We supply bare airframes to small drone builders, who fit their own motors, electronics, cameras and battery and sell the finished machine. They keep asking for a 5-inch freestyle FPV quadcopter frame. Plan on 500 a year for about three years. I want parts and assembly under 55 euros a frame, tooling included, and a bare mass of no more than 190 g. Without propellers it has to fit a box 230 mm long, 250 mm wide and 60 mm high.

It has to take standard parts. Motors are 2207 or 2306 with four M3 holes on a 16 mm circle, 18 N of thrust each at most. Propellers are 127 mm, and some builders will fit 129.5 mm, which mustn't touch either. Two stacked boards go on a 30.5 mm M3 square and need 16 mm of free screw; the 20 mm M2 square should work too. The video transmitter uses the same two patterns. The flight camera is 19 to 20 mm square with M2 side screws. The action camera, up to 160 g, has two 3 mm fingers, 15 mm round, on an M5 bolt. Both tilt by hand. There is also an 18 x 18 x 6 mm GPS module that must see the sky, three antenna leads and a receiver antenna. The battery weighs up to 260 g and is strapped on. Hold battery and action camera at 10 g.

These things get crashed. A broken arm must be changeable at the field with one hex key, with the boards left in the frame. Machines weigh up to 850 g ready to fly and land on grass and gravel in dry weather, so nothing that matters should scrape the ground.

The designer's answer:

**What the loads ask for**

At 10 g the battery pulls with 0.26 kg × 100 m/s² = 26 N and the action camera with 16 N. Each motor lifts with 18 N at the end of a long, thin arm. That last load governs the frame. The frame has no drive of its own; it only holds the axes of the parts that builders add.

**Where the motors stand**

The motors sit 190 mm apart across the frame and 133 mm apart fore and aft. The short distance decides: 127 mm propellers clear each other by 6 mm, and 129.5 mm ones by 3.5 mm. Spreading the motors further fore and aft would lengthen the arms, which are already soft.

**Four loose arms or one cross**

A one-piece cross has no joints and fewer screws. But one broken arm scraps the whole cross, and the boards must come off to replace it. Four separate arms, clamped between two plates, lose a little stiffness but can be changed one at a time.

The two arms of one side butt against each other with 0.04 mm of play. A shared M3 screw passes through a half notch in each root and keys them together. Each arm has two more M3 screws of its own. Front and rear arms differ, but each serves either side when turned over, so two outlines make all four.

**Two decks at different heights**

A single deck on top of the arms would give the flight camera the same 22 mm height as the boards. A 20 mm square camera needs 28.3 mm across its corners to tilt freely. So the bottom plate, under the arms, runs forward to the nose, where the bay is 29.5 mm high. The middle plate, on the arms, runs back to the tail and carries the video transmitter.

Standoffs of 22 mm set the board bay. A 30 mm stack screw from below stands 18.5 mm above its nut and stops 2 mm short of the top plate.

**Plate material, decided by price and mass**

Plates and arms hold about 62 cm³ of material. Aluminium would add about 1.3 g per cm³, some 80 g, and miss the mass limit. Carbon plate is about seven times as stiff as phenolic laminate, but costs several times as much. The price aim decides for phenolic laminate. It doesn't conduct, so a touching solder joint does no harm.

The price of this choice is soft arms. The rear arm is the worse one: its motor stands 87 mm from the edge of the clamping plate.

- Stress where the straight shank ends: 18 N × 71 mm / 42.6 mm³ = 30 MPa, which the laminate bears once, with a bending strength of about 100 MPa. Its life under repeated full thrust isn't shown and has to be worked out before release.
- Lift at the motor, with a modulus of about 8 GPa: 18 × 87³ / (3 × 8000 × 107) = 4.6 mm, a little less because the root widens.

Arms of 4 mm instead of 5 mm would bend about twice as far. The root moment, 18 N × 87 mm = 1.57 N·m, goes into the two plates as a couple about 28 mm long, so about 55 N. The screws mainly hold the plates together.

The lower plates are 2.5 mm thick and the top plate 2 mm. Between its screw pairs at 61 mm, a battery pulling on one strap gives up to 26 × 61 / 4 = 397 N·mm. Over the narrowest section of that span, 16 × 2 mm, that is at most 37 MPa, again against about 100 MPa.

All these pieces are routed. That makes outlines, openings and holes without a press tool for each shape, and bevels the edges. Inner corners have radii of 0.8 mm or more so that a small cutter reaches them.

**Metal where threads are needed**

The camera sides take screws in their edges, and a laminate tapped in its edge splits. They are milled from aluminium 7075-T6, 5.5 mm thick, and anodised. With screw lines 25.6 mm apart they leave 20.1 mm for the camera; a 19 mm camera gets washers. The six standoffs are turned from 5 mm aluminium 6061-T6 bar.

**Soft pieces for the ground, the camera and the tail**

Four motor guards, the action camera mount and the tail holder are TPU. The guards and the tail holder stretch over what they hold, so they need no screws of their own. The guards are also the feet: they hold the bottom plate 10.5 mm off the ground and its screw heads 8.85 mm. Their soles are 13 mm deep. Soles of 6 mm would save 4 × 4.0 cm² × 0.7 cm × 1.2 g/cm³ = 13 g, but leave the heads 1.85 mm up, where gravel touches them.

Filament printing needs no moulds, but 3,000 pieces a year would each occupy a printer for a long time. Four moulds, spread over 9,000 pieces in three years, suit the price aim better. Moulding asks for 0.5° of draft and for undercuts that slides or stretch can release. The guards' soles are solid, about 9 mm thick between their holes, so they cool slowly and may sink; a trial moulding has to show how much.

**Bought parts and wiring**

There are 24 M3 button screws in six lengths, all for a 2 mm key, and six knurled press nuts in the middle plate. The nuts leave the stack screws standing when the boards come off.

A bag in the box holds 16 M3 × 8 button screws for the motors and four flat knurled M3 nuts for the boards, no more than 4 mm high. With these and 30.5 mm boards the builder needs no second key to change an arm.

Motor wires run along the tops of the arms. Antenna leads are pressed sideways into slits in the tail holder before the top plate goes on, so their plugs needn't pass through a hole.

**Assembly and repair**

1. Screw the camera sides to the bottom plate and stand it on four M3 × 16 screws, heads down on a 9 mm pad that makes room for the guards.
2. Fit a guard to each arm and drop the arms over these screws. The butting roots square them up.
3. Press the nuts into the middle plate, add the rear standoffs, and lower it on.
4. Spin on the other standoffs, then drive the seam and stack screws from below.
5. Push on the tail holder, lay on the top plate and camera mount, and drive the top screws. All screws get threadlocker.

To change an arm, unscrew the motor, take out three screws from below and pull the arm outward. One of the three is a stack screw, so the knurled nut above the boards must be held with the fingers while it turns, and the boards hang on the other three meanwhile. The shared screw also loosens the neighbouring arm's key until it is back.

**Check against the brief**

The model's arms are phenolic laminate; it doesn't have the carbon ones that a failed test would call for.

- Bare mass, 190 g: to be weighed. The estimate is 177 g, without the bagged screws and nuts, which count with the motors and boards. Carbon arms would add about 37 cm³ × 0.2 g/cm³ = 7 g and leave 6 g.
- Box, 230 × 250 × 60 mm: met, at about 208 × 222 × 59 mm over cage, tail, guards and prongs.
- 127 mm propellers: met. Screw play may take an estimated 0.9 mm of the 6 mm. At full thrust the bent arms lean the motors inward and take about 1.7 mm more, with the propeller 20 mm above the arm.
- 129.5 mm propellers: to be tested. They clear by 3.5 mm at rest, but the same losses leave only about 0.9 mm. If they touch, the arms must be carbon.
- Motor, board and transmitter patterns: met, with M3 holes on a 16 mm circle for the motors, and 30.5 mm M3 and 20 mm M2 squares in both bays.
- Free stack screw, 16 mm: met, 18.5 mm.
- Flight camera: met for width, 20.1 mm. Action camera: met, with 3.2 mm gaps for its 3 mm fingers. Both tilts are held by friction, to be tested.
- GPS and antennas: places provided, the GPS facing up and 17° back; grip at 10 g to be tested.
- Battery at 26 N: met on stress in the top plate, at most 37 of about 100 MPa; the strap's grip along it is to be tested. Action camera at 16 N: to be tested, since the mount is soft.
- Arm change with one key: met with 30.5 mm boards, missed with 20 mm ones. Their M2 screws pass through the arm roots too and take a smaller key. The middle plate must get M2 press nuts that hold such screws from above; they aren't in the model yet. The frame's screws and the bagged motor screws all take a 2 mm key, where cap screws on the motors would take 2.5 mm. The boards stay in place, with one corner loose. Their knurled nuts are flat, since only 18.5 − 16 + 2 = 4.5 mm is left under the top plate. How well the guards grip the lower button heads has to be tested, and whether the nuts stay tight in flight without threadlocker.
- Ground clearance: met at rest on gravel up to 8 mm, to be tested on coarser. An 850 g machine puts 2.1 N on each guard, so the arms sag 4.6 × 2.1 / 18 = 0.5 mm and the screw heads stand 8.85 − 0.5 = 8.3 mm up. A 16 mm stone can still touch them if it stands more than half its height above those under the guards. Landing shocks bend the arms further and are to be tested too. The box leaves only 60 − 59 = 1 mm for deeper soles, so the buyer has to be asked how coarse the gravel gets.
- 55 euros: not costed. Parts, assembly and a 1,500th of the tooling have to be added up before release. Phenolic plate, two arm outlines for four arms, and moulded TPU serve it.

The main weak spot is the arms' softness. With a motor fitted they ring at an estimated 52 Hz, low enough to trouble the flight controller. I wouldn't release the frame for freestyle flying before a thrust and vibration test. If it fails, the arms must be cut from carbon plate to the same outlines, and since carbon conducts, solder joints in the motor wires must be insulated from it. That will probably break the 55 euros, which aren't mine to move, so it has to be costed first.

design.py (build123d, millimetres) builds the pieces and their assembly, and ends with product, the parts list, where each made piece names the folder of its shop programs. Its other words: bodies: what moves as one, the first standing still; joins: how the copies of a body hold; joints: a tree, each at 0 in the pose drawn; after: joints that move first; lifted: off the floor for this move; order: each copy with the way it comes from, and how far; show: about six seconds of the product at work; comes_out: pulls right out; carries: the load of its use; yearly: how many are made in a year; spec: the ratings, loads, sizes and flows of such a product.

FILE: design.py
"""Airframe of a 5-inch freestyle FPV quadcopter, sold bare. The nose points to -x; the origin is on the floor under the stack."""
import math

from build123d import *


# Holes and edges
M3, M3_PITCH, M3_CORE = 3.0, 0.5, 2.5
M3_CLEAR, M2_CLEAR, M3_MOULDED = 3.2, 2.2, 3.4
M3_CLOSE = 3.1  # for the screws that locate the arms
NUT_SEAT = 4.25  # the catalogue's hole for a KF2-M3 broaching nut
EDGE_BREAK, ARM_BEVEL = 0.3, 0.8
LEAD_IN = 0.3  # at the mouths of screw holes and seats
STRETCH = 0.15  # a TPU seat is so much smaller on each side than what it grips
DRAFT = 0.5
FAR = 40.0  # lies clear of a guard or of the tail holder

# The decks, from the floor up
SOLE = 13.0
ARM_T, BOTTOM_T, MIDDLE_T, TOP_T = 5.0, 2.5, 2.5, 2.0
STANDOFF_D, STANDOFF_L, STANDOFF_BREAK = 5.0, 22.0, 0.2
STANDOFF_THREAD = 8.0
BOTTOM_Z = SOLE - BOTTOM_T
MIDDLE_Z = SOLE + ARM_T
DECK_Z = MIDDLE_Z + MIDDLE_T
TOP_Z = DECK_Z + STANDOFF_L
ROOF_Z = TOP_Z + TOP_T

# Screw places (x, y); each has its mirror image in y
STACK, SMALL_STACK = 30.5, 20.0  # standard 30.5 x 30.5 (M3) and 20 x 20 (M2) board patterns
VTX_X = 49.5  # the video transmitter's bay has both patterns too
CAGE_TOP = (-69.5, 12.8)
FRONT_POST, MIDDLE_POST, REAR_POST = (-28.0, 13.5), (25.0, 13.5), (86.0, 12.75)
FOOT_X = (-8.0, -1.5)  # from the cage's top screw
CAGE_FEET = [(CAGE_TOP[0] + x, CAGE_TOP[1]) for x in FOOT_X]
SEAM_SCREW = (0.0, 19.0)  # lies half in each of two arm roots, and keys them together
STACK_SCREWS = [(-STACK / 2, STACK / 2), (STACK / 2, STACK / 2)]

# Outlines are lists of corners, each with its radius.
# Arms: u runs out along the arm from the motor axis, v across it, toward the nose on a front arm and the tail on a rear one
FRONT_MOTOR, REAR_MOTOR = (-59.5, 95.0), (73.5, 95.0)
FRONT_ANGLE, REAR_ANGLE = 120.5, 52.0
MOTOR_PCD, MOTOR_BORE = 16.0, 6.0  # standard 16 mm M3 base of a 2207 or 2306 motor
SHANK_IN, SHANK_OUT = -4.6, 6.2
PAD_TIP = 17.2  # its end lies under the guard's hook
PAD = [(-14.5, 5.7, 14), (-5.7, 11.3, 4.5), (0.3, 8.0, 5), (5.5, 10.1, 8), (PAD_TIP, 9.8, 1.5), (PAD_TIP, 4.3, 1.5), (10.2, 0.7, 4),
       (9.6, -9.3, 4.4), (3.6, -10.3, 3), (-1.0, -7.7, 2), (-6.3, -10.8, 4), (-15.0, -4.9, 14)]
# The arm roots, in the frame's x and y
ARCH_Y, FRONT_ARCH_R, REAR_ARCH_R = 24.3, 19.0, 23.0
ROOT_GAP = 0.02  # half the play between two neighbouring roots, which butt and clock each other
DIAMOND_X, DIAMOND_Y = 7.0, 9.5
FRONT_FLANK = [(-21.0, ROOT_GAP, 0), (-32.5, 8.0, 3), (-32.5, 15.5, 3), (-30.3, 19.0, 5), (-30.0, 33.0, 25)]
REAR_FLANK = [(27.0, ROOT_GAP, 0), (29.2, 8.0, 3), (29.2, 19.5, 10), (31.0, 30.5, 25)]

# Top plate: the half at +y, nose first
WAIST = 13.6
TOP_HALF = [(-69.0, 5.5, 1.5), (-73.3, 7.0, 1.5), (-73.3, 16.5, 3.5), (-62.0, 16.5, 3), (-58.0, WAIST, 3), (-41.0, WAIST, 3),
            (-36.5, 17.2, 3), (-26.0, 17.2, 3), (-23.0, WAIST, 2), (20.3, WAIST, 2), (23.0, 17.1, 3), (27.0, 17.1, 3),
            (29.7, WAIST, 2), (57.0, WAIST, 2), (62.5, 20.0, 2), (67.5, 19.7, 3), (71.0, 17.7, 4), (90.7, 16.4, 3),
            (90.7, 6.8, 2), (87.0, 5.9, 3), (84.2, 2.2, 4)]
TOP_WINDOWS = [
    [(-44.0, 2.5, 1.2), (-21.5, 2.5, 1.2), (-20.1, 4.3, 1.2), (-23.7, 9.1, 2), (-42.0, 9.1, 2), (-45.4, 4.3, 1.2)],
    [(5.3, 3.1, 1.2), (27.7, 3.1, 1.2), (29.3, 5.5, 1.5), (26.5, 9.1, 2), (6.8, 9.1, 2), (3.9, 4.9, 1.2)],
    [(57.3, 3.0, 1.5), (78.3, 3.0, 1.5), (79.4, 5.7, 2), (75.0, 11.0, 2.5), (61.5, 12.0, 2.5), (56.0, 5.7, 1.5)]]
CHEVRON = [(4.3, 3.7, 1.5), (9.0, 9.6, 0.8), (4.6, 9.6, 0.8), (2.8, 7.5, 1)]  # the half at +x
CHEVRON_X = (-8.4, 41.7)

# Middle plate
HORNS = [(-14.3, 29.0, 2), (-7.5, ARCH_Y, FRONT_ARCH_R), (8.0, ARCH_Y, REAR_ARCH_R), (16.0, 29.0, 2)]
MIDDLE_HALF = [(-31.0, 4.0, 3), (-35.0, 8.0, 3), (-35.0, 13.8, 4), *HORNS, (28.7, 20.0, 5), (41.0, 18.3, 3), (44.5, 14.5, 2),
               (57.0, 13.5, 1.5), (61.3, 19.2, 2), (66.5, 18.5, 3), (69.5, 16.4, 4), (82.0, 14.6, 3), (86.5, 16.9, 3.5),
               (90.0, 14.0, 3), (90.0, 9.0, 2.5), (85.5, 7.5, 3), (82.3, 2.0, 4)]
MIDDLE_EYE = [(-10.5, 5.0, 2), (-6.3, 8.5, 2), (-5.3, 12.3, 1.5), (5.3, 12.3, 1.5), (6.3, 8.5, 2), (10.5, 5.0, 2)]
CROSS_SLOT_X, CROSS_SLOT = 22.7, (5.5, 15.0, 1.5)
VTX_SLOT_AT, VTX_SLOT, VTX_SLOT_ANGLE = (43.7, 6.8), (9.0, 3.0), 43
TAIL_SLOT_AT, TAIL_SLOT = (72.3, 5.3), (14.6, 6.2)

# Bottom plate
SET_BACK = 1.2  # its arches lie behind those of the arms
BOTTOM_HALF = [(-67.0, 9.0, 2), (-81.5, 9.0, 1.5), (-81.5, 15.8, 2.5), (-66.5, 15.8, 5), (-62.5, 12.7, 5), (-34.0, 12.7, 4),
               (-30.5, 17.2, 4), *[(x, y - SET_BACK, r) for x, y, r in HORNS], (28.7, 19.5, 3), (29.2, 8.0, 3), (27.0, 3.0, 3)]
NOSE_WINDOW = [(-55.0, 3.6, 0.8), (-43.4, 3.6, 0.8), (-49.5, 9.6, 0.8)]
NOSE_SLOT_X, NOSE_SLOT = -53.5, (11.0, 1.6)
NOSE_HOLE = (-59.3, 9.0)

# Cage side: x from its top screw, z from its foot
CAGE_T = 5.5  # leaves 20.1 mm between the sides, for a standard 20 mm micro camera, or a 19 mm one with washers
CAGE_H, CAGE_BEVEL = TOP_Z - SOLE, 0.6
CAGE = [(-14.5, 0, 2), (4.8, 0, 1), (6.2, 11.0, 4), (8.8, 21.0, 3), (6.8, CAGE_H, 2), (-7.1, CAGE_H, 1), (-19.4, 5.5, 1)]
SILL, RECESS_DEPTH = 4.0, 1.5
CAGE_RECESS = [(-11.5, SILL, 1.6), (2.5, SILL, 1.6), (1.2, 12.5, 2), (3.7, 19.0, 1.6), (1.5, 21.4, 1.6), (-7.4, 21.4, 1.6), (-13.9, 9.0, 1.6)]
CAGE_WINDOW = [(-11.5, SILL, 1.2), (2.0, SILL, 1.2), (1.0, 11.3, 1.2), (-8.1, 11.3, 1.2)]
CAMERA_SLOT_AT, CAMERA_SLOT = (-3.5, 14.3), (8.6, 2.3)  # for the camera's M2 side screw
VENT_AT, VENT = (-1.5, 23.8), (8.0, 2.4)
CAGE_HOLES, CAGE_HOLE_D = [(3.9, 12.8), (5.6, 16.6), (-15.2, 5.0)], 1.6
FLUTE_SPAN, FLUTE_W, FLUTE_DEEP, FLUTE_R = (7.5, 13.5), 2.0, 1.0, 5.0  # in the sloping front edge, measured down from its upper corner
TOP_THREAD, FOOT_THREAD = CAGE_H - VENT_AT[1] - VENT[1] / 2, SILL  # each runs out into an opening

# Motor guard, in the arm's u and v
GUARD = [(-10.8, 8.0, 3), (-8.0, 13.1, 3), (21.4, 12.3, 3.5), (21.4, 3.4, 3), (12.7, -0.8, 3), (12.1, -11.3, 6.5), (2.3, -13.0, 4),
         (-1.2, -8.7, 1), (-2.2, -3.6, 3), (-10.4, 0.3, 3)]
GUARD_SKID = [(-10.2, 7.0, 3), (-7.6, 10.6, 3), (19.3, 11.3, 2.5), (19.3, 3.6, 2), (11.0, -0.3, 3), (10.1, -9.6, 4.5), (3.2, -10.6, 3),
              (0.8, -7.5, 1), (-1.8, -3.0, 3), (-9.8, 0.8, 3)]
GUARD_MOUTH = [(-20, -15), (-4.0, -15), (0.6, -9.0), (0.6, -5.0), (-5.0, 5.0), (-8.6, 10.0), (-20, 14.0)]
GUARD_ROUND, SKID_H = 0.8, SOLE - 1
RIM_DROP = 0.2  # so that the motor stands on the arm alone
BEAD = 0.4  # runs along the inside of the rim and lies on the pad's bevel
NOSE_H = 1.8  # the nose rises above the pad outside a motor 29 mm across, and falls away to its tip
NOSE = [(14.2, -RIM_DROP, 1.0), (16.2, NOSE_H, 1.5), (18.0, NOSE_H, 3), (23.0, -2.0, 0)]  # u, height above the pad, radius
HOOK_U = 15.3  # from here on the nose hooks over the pad; the mould reaches the hook through a window in the sole
# All four motor screws are ISO 7380 M3x8, bagged with the frame: they bear on the bare arm and go 3 mm into the motor. The sole grips three of their heads
CLIP_POCKET = 1.6  # the pocket clears the clip on the motor's shaft

# Action camera mount, x from its bolt: for standard GoPro fingers, 3 mm thick and 15 mm round, on an M5 bolt
MOUNT_X, MOUNT_T = -49.3, 2.0
MOUNT_HALF = [(-19.4, 7.0, 2.5), (-24.2, 9.5, 3.5), (-24.2, 17.2, 4.4), (-12.2, 17.2, 4), (-8.0, WAIST, 2), (8.0, WAIST, 2),
              (12.3, 17.8, 4), (25.5, 17.8, 4.5), (25.5, 9.8, 3.5), (17.8, 7.0, 3.5)]
PIVOT_H, PIVOT_BORE = 8.0, 5.3
PRONG_R, PRONG_SPAN, PRONG_FLANK, PRONG_FOOT_R = 6.1, 20.4, 24, 7.0
FINGER_GAP, FINGER_PITCH, FINGER_ROOM = 3.2, 6.2, 8.2
FINGER_WELL = 7.4  # where the gaps run out through the base
TOE = [(6.3, 8.7, 6.5), (13.0, 12.1, 2.9)]  # x, y and height of both ends of a rib; four brace the outer prongs and leave the bolt a flat seat 11 across
TOE_W, TOE_ROUND, MOUNT_ROUND = 2.8, 0.6, 0.6
NUT_AF, NUT_DEEP = 8.0, 3.0  # the far prong grips an ISO 4032 M5 nut

# Tail holder: x from the rear standoffs, z from the middle plate. Its top rises toward the nose from the tray's lip
TRAY_LIP, TRAY_SLOPE = (33.2, 13.5), 17
TRAY_W, TRAY_WALL = 23.4, 2.4
GPS, GPS_T = 18.0, 6.0  # a standard 18 x 18 x 6 GPS module
POCKET_MOUTH, POCKET_DEEP, POCKET_R = (18.4, 19.0), 8.2, 0.6
CATCH, CATCH_DEPTHS = 0.4, (1.2, 1.8)  # a bead under the pocket's mouth closes over the module
PLUG_SLOT_AT, PLUG_SLOT = (22.0, -6.8), (8.0, 3.2, 0.6)  # lets the module's plug down through the floor
SLEEVE_X, SLEEVE_R = -0.8, 4.7
BROW_X, BROW_R, LIP_R = 3.2, 0.6, 0.8
BROW_SQUEEZE = 0.3  # the top plate presses on the brow
TAIL_FRONT = [(-3.4, 8.0, 1), (-6.0, 8.0, 0)]
TAIL_UNDERSIDE = [(-6.0, 0, 0), (4.0, 0, 0), (5.0, 6.0, 0), (20.0, 6.0, 0), (28.9, 3.7, LIP_R)]
TAIL_HALF = [(1.5, 9.0, 0), (0, 16.0, 0), (2.5, 16.0, 3), (6.0, 13.8, 6), (13.0, TRAY_W / 2, 10), (TRAY_LIP[0], TRAY_W / 2, 0)]
# Antenna leads come from the frame through a bay between the sleeves, and are pressed sideways into three slits in the thin deck over it
BAY_HALF, DECK_T = [(3.4, 7.6, 0), (6.5, 10.2, 1.5), (9.0, 10.2, 1)], 3.0
DOOR_H = 9.0  # the bay is open to the front up to here, for the plugs
LEAD_X, LEAD_PITCH, LEAD_MOUTH = 8.0, 8.6, 2.0
LEAD_D = 1.0  # grips coax of 1.13 to 1.8 mm
SLIT_W, SLIT_ANGLE = 0.7, 35
SLIT_ENTRY = (3.0, 2.8)  # the length and width of the V that leads into a slit
TUBE_AT, TUBE_D = (13.3, 5.5), 8.0
T_BAR, T_BOSS = 2.6, (6.0, 5.0)  # the receiver's T antenna snaps into the tube from below, and its boss sits in a gap in the middle
T_THROAT, T_ENTRY = 1.7, 2.8

# Bought parts
NUT_FLANGE_D, NUT_FLANGE_T, NUT_SHANK_L = 5.56, 1.5, 1.53  # KF2-M3; its 4.68 mm knurl broaches the seat and is drawn at the seat's size
BUTTON_D, BUTTON_H, KEY_AF = 5.7, 1.65, 2.0
STACK_SCREW_L = 30  # 18.5 mm stand free, for two boards on 8 mm grommets and a nut
SCREW_LENGTHS = (6, 8, 10, 12, 16, STACK_SCREW_L)


def both_sides(places):
    """Each place and its mirror image in y, the left one first."""
    return [(x, side * y) for x, y in places for side in (-1, 1)]


def whole(half):
    """A symmetric outline from the corners of its half at +y."""
    return half + [(x, -y, r) for x, y, r in reversed(half)]


def outline(corners):
    """A face from corners (x, y, radius), which may run either way round."""
    if sum(a[0] * b[1] - b[0] * a[1] for a, b in zip(corners, corners[1:] + corners[:1])) < 0:
        corners = corners[::-1]
    with BuildSketch(mode=Mode.PRIVATE) as sketch:
        with BuildLine():
            FilletPolyline([c[:2] for c in corners], radius=[c[2] for c in corners], close=True)
        make_face()
    return sketch.face()


def break_edges(part, *ends, size=EDGE_BREAK):
    """Chamfers the outline of a plate's lowest (0) or highest (-1) face."""
    faces = part.faces().sort_by(Axis.Z)
    chamfer([edge for end in ends for edge in faces[end].outer_wire().edges()], size)


def lead_in(part, *ends):
    """Chamfers the round holes in a piece's lowest (0) or highest (-1) face."""
    faces = part.faces().sort_by(Axis.Z)
    chamfer([wire.edge() for end in ends for wire in faces[end].inner_wires() if len(wire.edges()) == 1], LEAD_IN)


def arm(motor, angle, flank, arch_r, post):
    """The arm at +y, with its motor axis at the origin and its fibres along x. Turned over, it serves the other side."""
    way = math.copysign(1, motor[0])

    def own(x, y):
        return tuple((Vector(x, y) - Vector(motor)).rotate(Axis.Z, -angle))[:2]

    root = [(way * ROOT_GAP, ARCH_Y, 0), (way * ROOT_GAP, DIAMOND_Y, 0), (way * DIAMOND_X, ROOT_GAP, 0), *flank]
    arch_u = (ARCH_Y - motor[1] + way * SHANK_IN * math.cos(math.radians(angle))) / math.sin(math.radians(angle))
    corners = [(*own(x, y), r) for x, y, r in root] + [(u, -way * v, r) for u, v, r in [*PAD, (arch_u, SHANK_IN, arch_r)]]
    with BuildPart() as part:
        with BuildSketch():
            add(outline(corners))
            with Locations(own(*SEAM_SCREW)):
                Circle(M3_CLOSE / 2, mode=Mode.SUBTRACT)
        extrude(amount=ARM_T)
        break_edges(part, 0, -1, size=ARM_BEVEL)
        with Locations(own(*post), own(way * STACK / 2, STACK / 2)):
            Hole(M3_CLOSE / 2)
        with Locations(own(way * SMALL_STACK / 2, SMALL_STACK / 2)):
            Hole(M2_CLEAR / 2)
        with PolarLocations(MOTOR_PCD / 2, 4, start_angle=45):
            Hole(M3_CLEAR / 2)
        lead_in(part, 0, -1)
        Hole(MOTOR_BORE / 2)
    return part.part


def make_front_arm():
    return arm(FRONT_MOTOR, FRONT_ANGLE, FRONT_FLANK, FRONT_ARCH_R, FRONT_POST)


def make_rear_arm():
    return arm(REAR_MOTOR, REAR_ANGLE, REAR_FLANK, REAR_ARCH_R, MIDDLE_POST)


def make_bottom_plate():
    with BuildPart() as part:
        with BuildSketch():
            add(outline(whole(BOTTOM_HALF)))
        extrude(amount=BOTTOM_T)
        break_edges(part, 0)
        with BuildSketch():
            add(outline(NOSE_WINDOW))
            mirror(about=Plane.XZ)
            add(outline([(-DIAMOND_X, 0, 1.2), (0, DIAMOND_Y, 1.2), (DIAMOND_X, 0, 1.2), (0, -DIAMOND_Y, 1.2)]))
            with Locations((NOSE_SLOT_X, 0)):
                SlotOverall(*NOSE_SLOT)
        extrude(amount=BOTTOM_T, mode=Mode.SUBTRACT)
        with Locations(both_sides([FRONT_POST, MIDDLE_POST, SEAM_SCREW, *STACK_SCREWS])):
            Hole(M3_CLOSE / 2)
        with Locations(both_sides(CAGE_FEET)):
            Hole(M3_CLEAR / 2)
        with Locations(both_sides([NOSE_HOLE])):
            Hole(M2_CLEAR / 2)
        with GridLocations(SMALL_STACK, SMALL_STACK, 2, 2):
            Hole(M2_CLEAR / 2)
        lead_in(part, 0)
    return part.part


def make_middle_plate():
    with BuildPart() as part:
        with BuildSketch():
            add(outline(whole(MIDDLE_HALF)))
        extrude(amount=MIDDLE_T)
        break_edges(part, 0, -1)
        with BuildSketch():
            with Locations(TAIL_SLOT_AT):
                SlotOverall(*TAIL_SLOT)
            with Locations(VTX_SLOT_AT):
                SlotOverall(*VTX_SLOT, rotation=VTX_SLOT_ANGLE)
            mirror(about=Plane.XZ)
            add(outline(whole(MIDDLE_EYE)))
            with Locations((CROSS_SLOT_X, 0)):
                RectangleRounded(*CROSS_SLOT)
        extrude(amount=MIDDLE_T, mode=Mode.SUBTRACT)
        with Locations(both_sides([SEAM_SCREW, *STACK_SCREWS])):
            Hole(NUT_SEAT / 2)
        with Locations(both_sides([FRONT_POST, MIDDLE_POST])):
            Hole(M3_CLOSE / 2)
        with Locations(both_sides([REAR_POST])):
            Hole(M3_CLEAR / 2)
        with Locations((VTX_X, 0)), GridLocations(STACK, STACK, 2, 2):
            Hole(M3_CLEAR / 2)
        with Locations((0, 0), (VTX_X, 0)), GridLocations(SMALL_STACK, SMALL_STACK, 2, 2):
            Hole(M2_CLEAR / 2)
        lead_in(part, 0, -1)
    return part.part


def make_top_plate():
    """Both edges are broken, since the battery strap runs round them."""
    chevron = outline(CHEVRON + [(-x, y, r) for x, y, r in reversed(CHEVRON)])
    with BuildPart() as part:
        with BuildSketch():
            add(outline(whole(TOP_HALF)))
        extrude(amount=TOP_T)
        break_edges(part, 0, -1)
        with BuildSketch():
            add([outline(window) for window in TOP_WINDOWS])
            with Locations([(x, 0) for x in CHEVRON_X]):
                add(chevron)
            mirror(about=Plane.XZ)
        extrude(amount=TOP_T, mode=Mode.SUBTRACT)
        with Locations(both_sides([CAGE_TOP, FRONT_POST, MIDDLE_POST, REAR_POST])):
            Hole(M3_CLEAR / 2)
        lead_in(part, -1)
    return part.part


def flute_line(off):
    """The centres of the two ends of a cage side's flute, set `off` further out from the front edge."""
    top, nose = Vector(CAGE[-2][:2]), Vector(CAGE[-1][:2])
    down = (nose - top).normalized()
    return [top + down * along + down.rotate(Axis.Z, -90) * (FLUTE_R - FLUTE_DEEP + off) for along in FLUTE_SPAN]


def make_left_cage_side():
    """The recess faces -y."""
    outer = Plane.XZ.offset(CAGE_T / 2)
    with BuildPart() as part:
        with BuildSketch(outer):
            add(outline(CAGE))
        extrude(amount=-CAGE_T)
        chamfer(part.edges().filter_by(Plane.XZ), CAGE_BEVEL)
        with BuildSketch(outer):
            add(outline(CAGE_RECESS))
        extrude(amount=-RECESS_DEPTH, mode=Mode.SUBTRACT)
        chamfer(part.faces().sort_by(Axis.Y)[0].inner_wires()[0].edges(), EDGE_BREAK)
        with BuildSketch(outer.offset(-RECESS_DEPTH)):
            add(outline(CAGE_WINDOW))
            with Locations(CAMERA_SLOT_AT):
                SlotOverall(*CAMERA_SLOT)
        extrude(amount=-CAGE_T, mode=Mode.SUBTRACT)
        with BuildSketch(outer):
            with Locations(VENT_AT):
                SlotOverall(*VENT)
            with Locations(CAGE_HOLES):
                Circle(CAGE_HOLE_D / 2)
        extrude(amount=-CAGE_T, mode=Mode.SUBTRACT)
        with BuildSketch(Plane.XZ):
            SlotArc(Edge.make_line(*flute_line(0)), 2 * FLUTE_R)
        extrude(amount=FLUTE_W / 2, both=True, mode=Mode.SUBTRACT)
        with Locations((0, 0, CAGE_H)):
            CounterSinkHole(M3 / 2, M3 / 2 + LEAD_IN, TOP_THREAD + M3_PITCH, 90)
        with Locations([Location((x, 0, 0), (180, 0, 0)) for x in FOOT_X]):
            CounterSinkHole(M3 / 2, M3 / 2 + LEAD_IN, FOOT_THREAD + M3_PITCH, 90)
    return part.part


def make_right_cage_side():
    left = make_left_cage_side()
    with BuildPart() as part:
        mirror(left, Plane.XZ)
    return part.part


def make_standoff():
    with BuildPart() as part:
        Cylinder(STANDOFF_D / 2, STANDOFF_L, align=(Align.CENTER, Align.CENTER, Align.MIN))
        chamfer(part.edges().filter_by(GeomType.CIRCLE), STANDOFF_BREAK)
        Hole(M3_CORE / 2)
        with Locations(Pos(0, 0, STANDOFF_L), Rot(180, 0, 0)):
            Hole(M3 / 2, STANDOFF_THREAD)
        lead_in(part, 0, -1)
    return part.part


def pad_seat(inside):
    """The outline of a motor pad with a length of its shank, drawn in by `inside`."""
    with BuildSketch(mode=Mode.PRIVATE) as sketch:
        add(outline([(-FAR, SHANK_OUT, 0), *PAD, (-FAR, SHANK_IN, 0)]))
        offset(amount=-inside)
    return sketch.face()


def hook_window():
    """The end of the pad, which lies under the guard's hook."""
    return split(pad_seat(STRETCH), Plane.YZ.offset(HOOK_U), mode=Mode.PRIVATE).face()


def make_guard_a():
    """For the front right and the rear left arm: x is the arm's u, y its v. Its nose is hooked over the pad's tip, and its wall stretched round the pad."""
    side = [(-FAR, 0, 0), (-FAR, MIDDLE_Z - RIM_DROP, 0), *[(u, MIDDLE_Z + h, r) for u, h, r in NOSE], (FAR, 0, 0)]
    with BuildPart() as pad:
        extrude(Pos(0, 0, SOLE) * pad_seat(STRETCH), ARM_T)
        break_edges(pad, -1, size=ARM_BEVEL)
    with BuildPart() as part:
        with BuildSketch(Plane.XY.offset(SKID_H)):
            add(outline(GUARD))
        extrude(amount=MIDDLE_Z + NOSE_H, taper=DRAFT)
        with BuildSketch(Plane.XZ):
            add(outline(side))
        extrude(amount=FAR, both=True, mode=Mode.INTERSECT)
        top = part.faces().filter_by(lambda face: face.bounding_box().min.Z > SOLE)
        fillet([edge for edge in top.edges() if top.edges().count(edge) == 1], GUARD_ROUND)
        loft([outline(GUARD_SKID), Pos(0, 0, SKID_H) * outline(GUARD)], ruled=True)
        add(pad.part, mode=Mode.SUBTRACT)
        with BuildSketch(Plane.XY.offset(SOLE)):
            add(pad_seat(STRETCH + BEAD))
            Polygon(*GUARD_MOUTH, align=None)
            split(bisect_by=Plane.YZ.offset(HOOK_U), keep=Keep.BOTTOM)
        extrude(amount=ARM_T + NOSE_H, mode=Mode.SUBTRACT)
        extrude(hook_window(), MIDDLE_Z, mode=Mode.SUBTRACT)
        with Locations((0, 0, SOLE)):
            Hole(MOTOR_BORE / 2, CLIP_POCKET)
        with Locations(Rot(180, 0, 0)), PolarLocations(MOTOR_PCD / 2, 3, start_angle=-135, angular_range=270):
            CounterSinkHole(BUTTON_D / 2 - STRETCH, BUTTON_D / 2 + LEAD_IN, SOLE, 90)
    return part.part


def make_guard_b():
    """For the front left and the rear right arm."""
    other = make_guard_a()
    with BuildPart() as part:
        mirror(other, Plane.XZ)
    return part.part


def make_camera_mount():
    lean = math.radians(PRONG_FLANK)
    apex = PIVOT_H + PRONG_R / math.sin(lean)
    foot = (apex - MOUNT_T) * math.tan(lean)
    reach = foot + PRONG_FOOT_R
    side = [(-reach, 0, 0), (-reach, MOUNT_T, 0), (-foot, MOUNT_T, PRONG_FOOT_R), (0, apex, PRONG_R),
            (foot, MOUNT_T, PRONG_FOOT_R), (reach, MOUNT_T, 0), (reach, 0, 0)]
    heel, tip = Vector(TOE[0]), Vector(TOE[1])
    with BuildPart() as toes:
        with BuildSketch():
            SlotArc(Edge.make_line(TOE[0][:2], TOE[1][:2]), TOE_W)
        extrude(amount=apex, taper=DRAFT)
        split(bisect_by=Plane(heel, z_dir=(tip - heel).cross(Vector(0, 0, 1).cross(tip - heel))), keep=Keep.BOTTOM)
        fillet(toes.faces().sort_by(Axis.Z)[-1].edges(), TOE_ROUND)
        mirror(about=Plane.XZ)
        mirror(about=Plane.YZ)
    with BuildPart() as part:
        with BuildSketch():
            add(outline(whole(MOUNT_HALF)))
        extrude(amount=MOUNT_T)
        fillet(part.faces().sort_by(Axis.Z)[-1].edges(), MOUNT_ROUND)
        with BuildSketch(Plane.XZ):
            add(outline(side))
        extrude(amount=PRONG_SPAN / 2, both=True)
        add(toes.part)
        with Locations(Plane.XZ), Locations((0, PIVOT_H)):
            Cylinder(PIVOT_BORE / 2, PRONG_SPAN, mode=Mode.SUBTRACT)
            with Locations((0, 0, -FINGER_PITCH / 2), (0, 0, FINGER_PITCH / 2)):
                Cylinder(FINGER_ROOM, FINGER_GAP, mode=Mode.SUBTRACT)
                Box(FINGER_WELL, 2 * PIVOT_H, FINGER_GAP, mode=Mode.SUBTRACT)
        with BuildSketch(Plane.XZ.offset(-PRONG_SPAN / 2)):
            with Locations((0, PIVOT_H)):
                RegularPolygon(NUT_AF / 2 - STRETCH, 6, major_radius=False)
        extrude(amount=NUT_DEEP, mode=Mode.SUBTRACT)
        cheeks = part.faces().filter_by(Plane.XZ).filter_by(lambda face: face.inner_wires()).sort_by(Axis.Y)
        chamfer([edge for cheek in (cheeks[0], cheeks[-1]) for edge in cheek.inner_wires()[0].edges()], LEAD_IN)
        with Locations([(x - MOUNT_X, y, MOUNT_T) for x, y in both_sides([CAGE_TOP, FRONT_POST])]):
            CounterSinkHole(M3_MOULDED / 2, M3_MOULDED / 2 + LEAD_IN, MOUNT_T, 90)
    return part.part


def tray_height(x):
    """The height of the tail holder's sloping top."""
    return TRAY_LIP[1] + (TRAY_LIP[0] - x) * math.tan(math.radians(TRAY_SLOPE))


def tray_plane():
    """The tail holder's top, with its origin in the middle of the pocket."""
    x = TRAY_LIP[0] - (TRAY_WALL + POCKET_MOUTH[0] / 2) * math.cos(math.radians(TRAY_SLOPE))
    return Plane((x, 0, tray_height(x))).rotated((0, TRAY_SLOPE, 0))


def pocket_sections():
    """The GPS pocket from its mouth down: the lead-in, the bead, and the seat that stretches round the module."""
    throat, seat = [GPS - 2 * CATCH] * 2, [GPS - 2 * STRETCH] * 2
    rows = [(0, POCKET_MOUTH), *[(depth, throat) for depth in CATCH_DEPTHS], (POCKET_DEEP - GPS_T - STRETCH, seat), (POCKET_DEEP, seat)]
    return [tray_plane().offset(-depth) * RectangleRounded(*size, POCKET_R).face() for depth, size in rows]


def make_tail_holder():
    height = STANDOFF_L + BROW_SQUEEZE
    slits = [(side * LEAD_PITCH, side * SLIT_ANGLE) for side in (-1, 0, 1)]
    pocket = pocket_sections()
    with BuildPart() as bay:
        extrude(outline(whole(BAY_HALF)), height, taper=DRAFT)
        split(bisect_by=tray_plane().offset(-DECK_T), keep=Keep.BOTTOM)
        with Locations((0, 0, DOOR_H / 2)):
            Box(2 * LEAD_X, 2 * BAY_HALF[0][1], DOOR_H)
    with BuildPart() as part:
        with BuildSketch(Plane.XY.offset(height)):
            add(outline(whole(TAIL_HALF)))
            with Locations(both_sides([(SLEEVE_X, REAR_POST[1])])):
                Circle(SLEEVE_R)
        extrude(amount=-height, taper=DRAFT)
        with BuildSketch(Plane.XZ):
            add(outline([*TAIL_FRONT, *TAIL_UNDERSIDE, (*TRAY_LIP, LIP_R), (BROW_X, tray_height(BROW_X), BROW_R)]))
            with Locations(TUBE_AT):
                Circle(TUBE_D / 2)
        extrude(amount=FAR, both=True, mode=Mode.INTERSECT)
        add(bay.part, mode=Mode.SUBTRACT)
        loft(pocket, ruled=True, mode=Mode.SUBTRACT)
        with BuildSketch():
            with Locations(PLUG_SLOT_AT):
                RectangleRounded(*PLUG_SLOT)
        extrude(amount=TRAY_LIP[1], mode=Mode.SUBTRACT)
        with BuildSketch():
            for y, angle in slits:
                neck = (LEAD_X - BROW_X) / math.cos(math.radians(angle))
                half = [(0, SLIT_W / 2, 0), (-neck, SLIT_W / 2, 0), (-neck - SLIT_ENTRY[0], SLIT_ENTRY[1] / 2, 0)]
                with Locations(Location((LEAD_X, y), angle)):
                    Circle(LEAD_D / 2)
                    add(outline(whole(half)))
        extrude(amount=height, mode=Mode.SUBTRACT)
        with Locations([Location((LEAD_X, y, tray_height(LEAD_X)), (0, TRAY_SLOPE, 0)) for y, _ in slits]):
            Cone(0, LEAD_MOUTH, LEAD_MOUTH, mode=Mode.SUBTRACT)
        with Locations([Location((0, y, 0), (180, 0, 0)) for _, y in both_sides([REAR_POST])]):
            CounterSinkHole(STANDOFF_D / 2 - STRETCH, STANDOFF_D / 2 + LEAD_IN, height, 90)
        with BuildSketch(Plane.XZ):
            with Locations(TUBE_AT):
                Circle(T_BAR / 2 - STRETCH)
                Polygon((-T_ENTRY / 2, -TUBE_D / 2), (T_ENTRY / 2, -TUBE_D / 2), (T_THROAT / 2, -T_BAR / 2), (T_THROAT / 2, 0),
                        (-T_THROAT / 2, 0), (-T_THROAT / 2, -T_BAR / 2), align=None)
        extrude(amount=FAR, both=True, mode=Mode.SUBTRACT)
        with Locations((TUBE_AT[0] - T_BOSS[1] / 2, 0, TUBE_AT[1] + T_BOSS[1] / 2)):
            Box(2 * T_BOSS[1], T_BOSS[0], TUBE_D, align=(Align.CENTER, Align.CENTER, Align.MAX), mode=Mode.SUBTRACT)
    return part.part


def make_press_nut():
    with BuildPart() as part:
        Cylinder(NUT_FLANGE_D / 2, NUT_FLANGE_T, align=(Align.CENTER, Align.CENTER, Align.MIN))
        chamfer(part.edges().sort_by(Axis.Z)[-1], 0.2)
        Cylinder(NUT_SEAT / 2, NUT_SHANK_L, align=(Align.CENTER, Align.CENTER, Align.MAX))
        Hole(M3 / 2)
    return part.part


def make_button_screw(length):
    """ISO 7380, M3."""
    with BuildPart() as part:
        with BuildSketch(Plane.XZ):
            with BuildLine():
                Polyline((1.25, BUTTON_H), (0, BUTTON_H), (0, -length), (1.15, -length), (M3 / 2, 0.35 - length), (M3 / 2, 0),
                         (BUTTON_D / 2, 0), (BUTTON_D / 2, 0.25))
                RadiusArc((BUTTON_D / 2, 0.25), (1.25, BUTTON_H), -3.2)
            make_face()
        revolve(axis=Axis.Z)
        with BuildSketch(Plane.XY.offset(BUTTON_H)):
            RegularPolygon(KEY_AF / 2, 6, major_radius=False)
        extrude(amount=-1.1, mode=Mode.SUBTRACT)
    return part.part


if __name__ == "__main__":
    front_arm, rear_arm, guard_a, guard_b = make_front_arm(), make_rear_arm(), make_guard_a(), make_guard_b()
    standoff, nut = make_standoff(), make_press_nut()
    screw = {length: make_button_screw(length) for length in SCREW_LENGTHS}
    over = Rot(180, 0, 0)
    front_right, rear_right = Location(FRONT_MOTOR, FRONT_ANGLE), Location(REAR_MOTOR, REAR_ANGLE)
    front_left, rear_left = over * front_right * over, over * rear_right * over
    assembly = Compound(children=[
        Pos(0, 0, BOTTOM_Z) * make_bottom_plate(),  # Bottom plate-1
        front_left * Pos(0, 0, MIDDLE_Z) * over * front_arm,  # Front arm-1
        front_right * Pos(0, 0, SOLE) * front_arm,  # Front arm-2
        rear_left * Pos(0, 0, MIDDLE_Z) * over * rear_arm,  # Rear arm-1
        rear_right * Pos(0, 0, SOLE) * rear_arm,  # Rear arm-2
        Pos(0, 0, MIDDLE_Z) * make_middle_plate(),  # Middle plate-1
        *[Pos(x, y, DECK_Z) * nut for x, y in both_sides([SEAM_SCREW, *STACK_SCREWS])],  # Press nut
        *[Pos(x, y, BOTTOM_Z) * over * screw[12] for x, y in both_sides([SEAM_SCREW])],  # Screw M3x12
        *[Pos(x, y, BOTTOM_Z) * over * screw[STACK_SCREW_L] for x, y in both_sides(STACK_SCREWS)],  # Stack screw
        *[Pos(x, y, DECK_Z) * standoff for x, y in both_sides([FRONT_POST, MIDDLE_POST, REAR_POST])],  # Standoff
        *[Pos(x, y, BOTTOM_Z) * over * screw[16] for x, y in both_sides([FRONT_POST, MIDDLE_POST])],  # Screw M3x16
        *[Pos(x, y, MIDDLE_Z) * over * screw[8] for x, y in both_sides([REAR_POST])],  # Screw M3x8
        Pos(CAGE_TOP[0], -CAGE_TOP[1], SOLE) * make_left_cage_side(),  # Left cage side-1
        Pos(*CAGE_TOP, SOLE) * make_right_cage_side(),  # Right cage side-1
        *[Pos(x, y, BOTTOM_Z) * over * screw[6] for x, y in both_sides(CAGE_FEET)],  # Screw M3x6
        Pos(REAR_POST[0], 0, DECK_Z) * make_tail_holder(),  # Tail holder-1
        Pos(0, 0, TOP_Z) * make_top_plate(),  # Top plate-1
        *[Pos(x, y, ROOF_Z) * screw[8] for x, y in both_sides([MIDDLE_POST, REAR_POST])],  # Screw M3x8
        Pos(MOUNT_X, 0, ROOF_Z) * make_camera_mount(),  # Camera mount-1
        *[Pos(x, y, ROOF_Z + MOUNT_T) * screw[8] for x, y in both_sides([CAGE_TOP])],  # Screw M3x8
        *[Pos(x, y, ROOF_Z + MOUNT_T) * screw[10] for x, y in both_sides([FRONT_POST])],  # Screw M3x10
        front_right * guard_a,  # Guard A-1
        rear_left * guard_a,  # Guard A-2
        front_left * guard_b,  # Guard B-1
        rear_right * guard_b,  # Guard B-2
    ])


def copies(name, first, last):
    return [f"{name}-{n}" for n in range(first, last + 1)]


def tapped(start, end):
    return {"male": False, "d": M3, "pitch": M3_PITCH, "from": start, "to": end}


def button_screw(length):
    return {"bought": f"ISO7380 M3x{length}", "finish": "nickel steel"}


UP, DOWN = [0, 0, 1], [0, 0, -1]
GUARDS = {"Front arm-1": "Guard B-1", "Front arm-2": "Guard A-1", "Rear arm-1": "Guard A-2", "Rear arm-2": "Guard B-2"}
ARM_SCREWS = {"seam screw": (SEAM_SCREW, 12), "stack screw": (STACK_SCREWS[0], STACK_SCREW_L), "post screw": (FRONT_POST, 16)}  # place, length
SCREWS_OUT = {name: (length + 1) / M3_PITCH * 360 for name, (_, length) in ARM_SCREWS.items()}
ARM_WAY, ARM_OUT = [math.cos(math.radians(FRONT_ANGLE)), -math.sin(math.radians(FRONT_ANGLE)), 0], 50
CARBON = {"material": "phenolic laminate", "finish": "#3c3d41 plastic"}
ORANGE = {"material": "TPU", "finish": "#ff8a14 plastic"}  # 95 Shore A
CAGE_SIDE = {"material": "aluminium 7075-T6", "finish": "#0f5a50 anodised",
             "threads": [tapped([0, 0, CAGE_H], [0, 0, CAGE_H - TOP_THREAD]), *[tapped([x, 0, 0], [x, 0, FOOT_THREAD]) for x in FOOT_X]]}

# The frame is sold without motors, boards, cameras or battery, so it has no drives, supply rails or cables.
product = {
    "name": "5-inch FPV drone frame",
    "yearly": 500,
    "pieces": {
        "Bottom plate": {"folder": "bottom_plate", **CARBON},
        "Middle plate": {"folder": "middle_plate", **CARBON},
        "Top plate": {"folder": "top_plate", **CARBON},
        "Front arm": {"folder": "front_arm", **CARBON},
        "Rear arm": {"folder": "rear_arm", **CARBON},
        "Left cage side": {"folder": "left_cage_side", **CAGE_SIDE},
        "Right cage side": {"folder": "right_cage_side", **CAGE_SIDE},
        "Standoff": {"folder": "standoff", "material": "aluminium 6061-T6", "finish": "black anodised",
                     "threads": [tapped([0, 0, 0], [0, 0, STANDOFF_THREAD]), tapped([0, 0, STANDOFF_L], [0, 0, STANDOFF_L - STANDOFF_THREAD])]},
        "Guard A": {"folder": "guard_a", **ORANGE},
        "Guard B": {"folder": "guard_b", **ORANGE},
        "Camera mount": {"folder": "camera_mount", **ORANGE},
        "Tail holder": {"folder": "tail_holder", **ORANGE},
        "Press nut": {"bought": "knurled broaching nut KF2-M3", "material": "steel", "finish": "nickel steel", "grams": 0.3,
                      "threads": [tapped([0, 0, NUT_FLANGE_T], [0, 0, -NUT_SHANK_L])]},
        "Screw M3x6": button_screw(6),
        "Screw M3x8": button_screw(8),
        "Screw M3x10": button_screw(10),
        "Screw M3x12": button_screw(12),
        "Screw M3x16": button_screw(16),
        "Stack screw": button_screw(STACK_SCREW_L),
    },
    "bodies": {"frame": [], "arm": ["Front arm-1", "Guard B-1"],
               "seam screw": ["Screw M3x12-1"], "stack screw": ["Stack screw-1"], "post screw": ["Screw M3x16-1"]},
    # The frame's one move in use is the change of a broken arm: its three screws come out, then the arm is pulled from between the plates.
    "joints": [
        *[{"name": name, "type": "screw", "on": "frame", "moves": name, "at": [x, -y, BOTTOM_Z], "axis": DOWN, "pitch": M3_PITCH,
           "range": [0, SCREWS_OUT[name]], "comes_out": True, "lifted": True}
          for name, ((x, y), _) in ARM_SCREWS.items()],
        {"name": "arm", "type": "slide", "on": "frame", "moves": "arm", "at": [-STACK / 2, -STACK / 2, SOLE + ARM_T / 2], "axis": ARM_WAY,
         "range": [0, ARM_OUT], "after": SCREWS_OUT, "comes_out": True, "lifted": True},
    ],
    "show": [{"move": SCREWS_OUT, "seconds": 1.5}, {"move": {"arm": ARM_OUT}, "seconds": 1.5},
             {"move": {"arm": 0}, "seconds": 1.5}, {"move": dict.fromkeys(SCREWS_OUT, 0), "seconds": 1.5}],
    # Every screw is set with medium threadlocker, at 0.4 N m, or 0.15 N m on the camera mount. Neither the threadlocker nor the bag of 16 motor screws and four board nuts is listed
    "joins": [*[[n, "Middle plate-1", "press"] for n in copies("Press nut", 1, 6)],
              *[[guard, name, "snap"] for name, guard in GUARDS.items()],
              *[["Tail holder-1", n, "press"] for n in copies("Standoff", 5, 6)]],
    # The four post screws go in before the arms and stand on their heads as pilots: each arm drops over one and is clocked by its neighbours' roots,
    # the middle plate drops over all four, and the standoffs are spun onto them
    "order": [
        {"put": ["Bottom plate-1"]},
        {"put": ["Left cage side-1", "Right cage side-1"], "from": UP, "travel": 35},
        {"put": copies("Screw M3x6", 1, 4), "from": DOWN, "travel": 12},
        {"put": copies("Screw M3x16", 1, 4), "from": DOWN, "travel": 20},
        *[step for name, guard in GUARDS.items() for step in (
            {"group": name, "steps": [{"put": [name]}, {"put": [guard], "from": DOWN, "travel": 14}]},
            {"put": [f"@{name}"], "from": UP, "travel": 20})],
        {"group": "deck", "steps": [{"put": ["Middle plate-1"]}, {"put": copies("Press nut", 1, 6), "from": UP, "travel": 6},
                                    {"put": copies("Screw M3x8", 1, 2), "from": DOWN, "travel": 12},
                                    {"put": copies("Standoff", 5, 6), "from": UP, "travel": 25}]},
        {"put": ["@deck"], "from": UP, "travel": 15},
        {"put": copies("Standoff", 1, 4), "from": UP, "travel": 25},
        {"put": copies("Screw M3x12", 1, 2), "from": DOWN, "travel": 16},
        {"put": copies("Stack screw", 1, 4), "from": DOWN, "travel": 34},
        {"put": ["Tail holder-1"], "from": UP, "travel": 26},
        {"put": ["Top plate-1"], "from": UP, "travel": 10},
        {"put": copies("Screw M3x8", 3, 6), "from": UP, "travel": 12},
        {"put": ["Camera mount-1"], "from": UP, "travel": 10},
        {"put": copies("Screw M3x8", 7, 8) + copies("Screw M3x10", 1, 2), "from": UP, "travel": 25},
    ],
    "carries": [{"on": ["Top plate-1"], "newtons": 26}, {"on": ["Camera mount-1"], "newtons": 16}],  # a 260 g battery and a 160 g camera, at 10 g
    "spec": {
        "grams": 177,
        "mates": [["Front arm-1", "PCD 16"], ["Rear arm-1", "PCD 16"], ["Middle plate-1", "holes 30.5"], ["Middle plate-1", "holes 20"]],
        "loads": [{"on": f"{name}-{n}", "newtons": 18, "way": UP, "at": [x, y, MIDDLE_Z]}  # the peak thrust of a 2207 motor
                  for name, motor in (("Front arm", FRONT_MOTOR), ("Rear arm", REAR_MOTOR)) for n, (x, y) in enumerate(both_sides([motor]), 1)],
    },
}
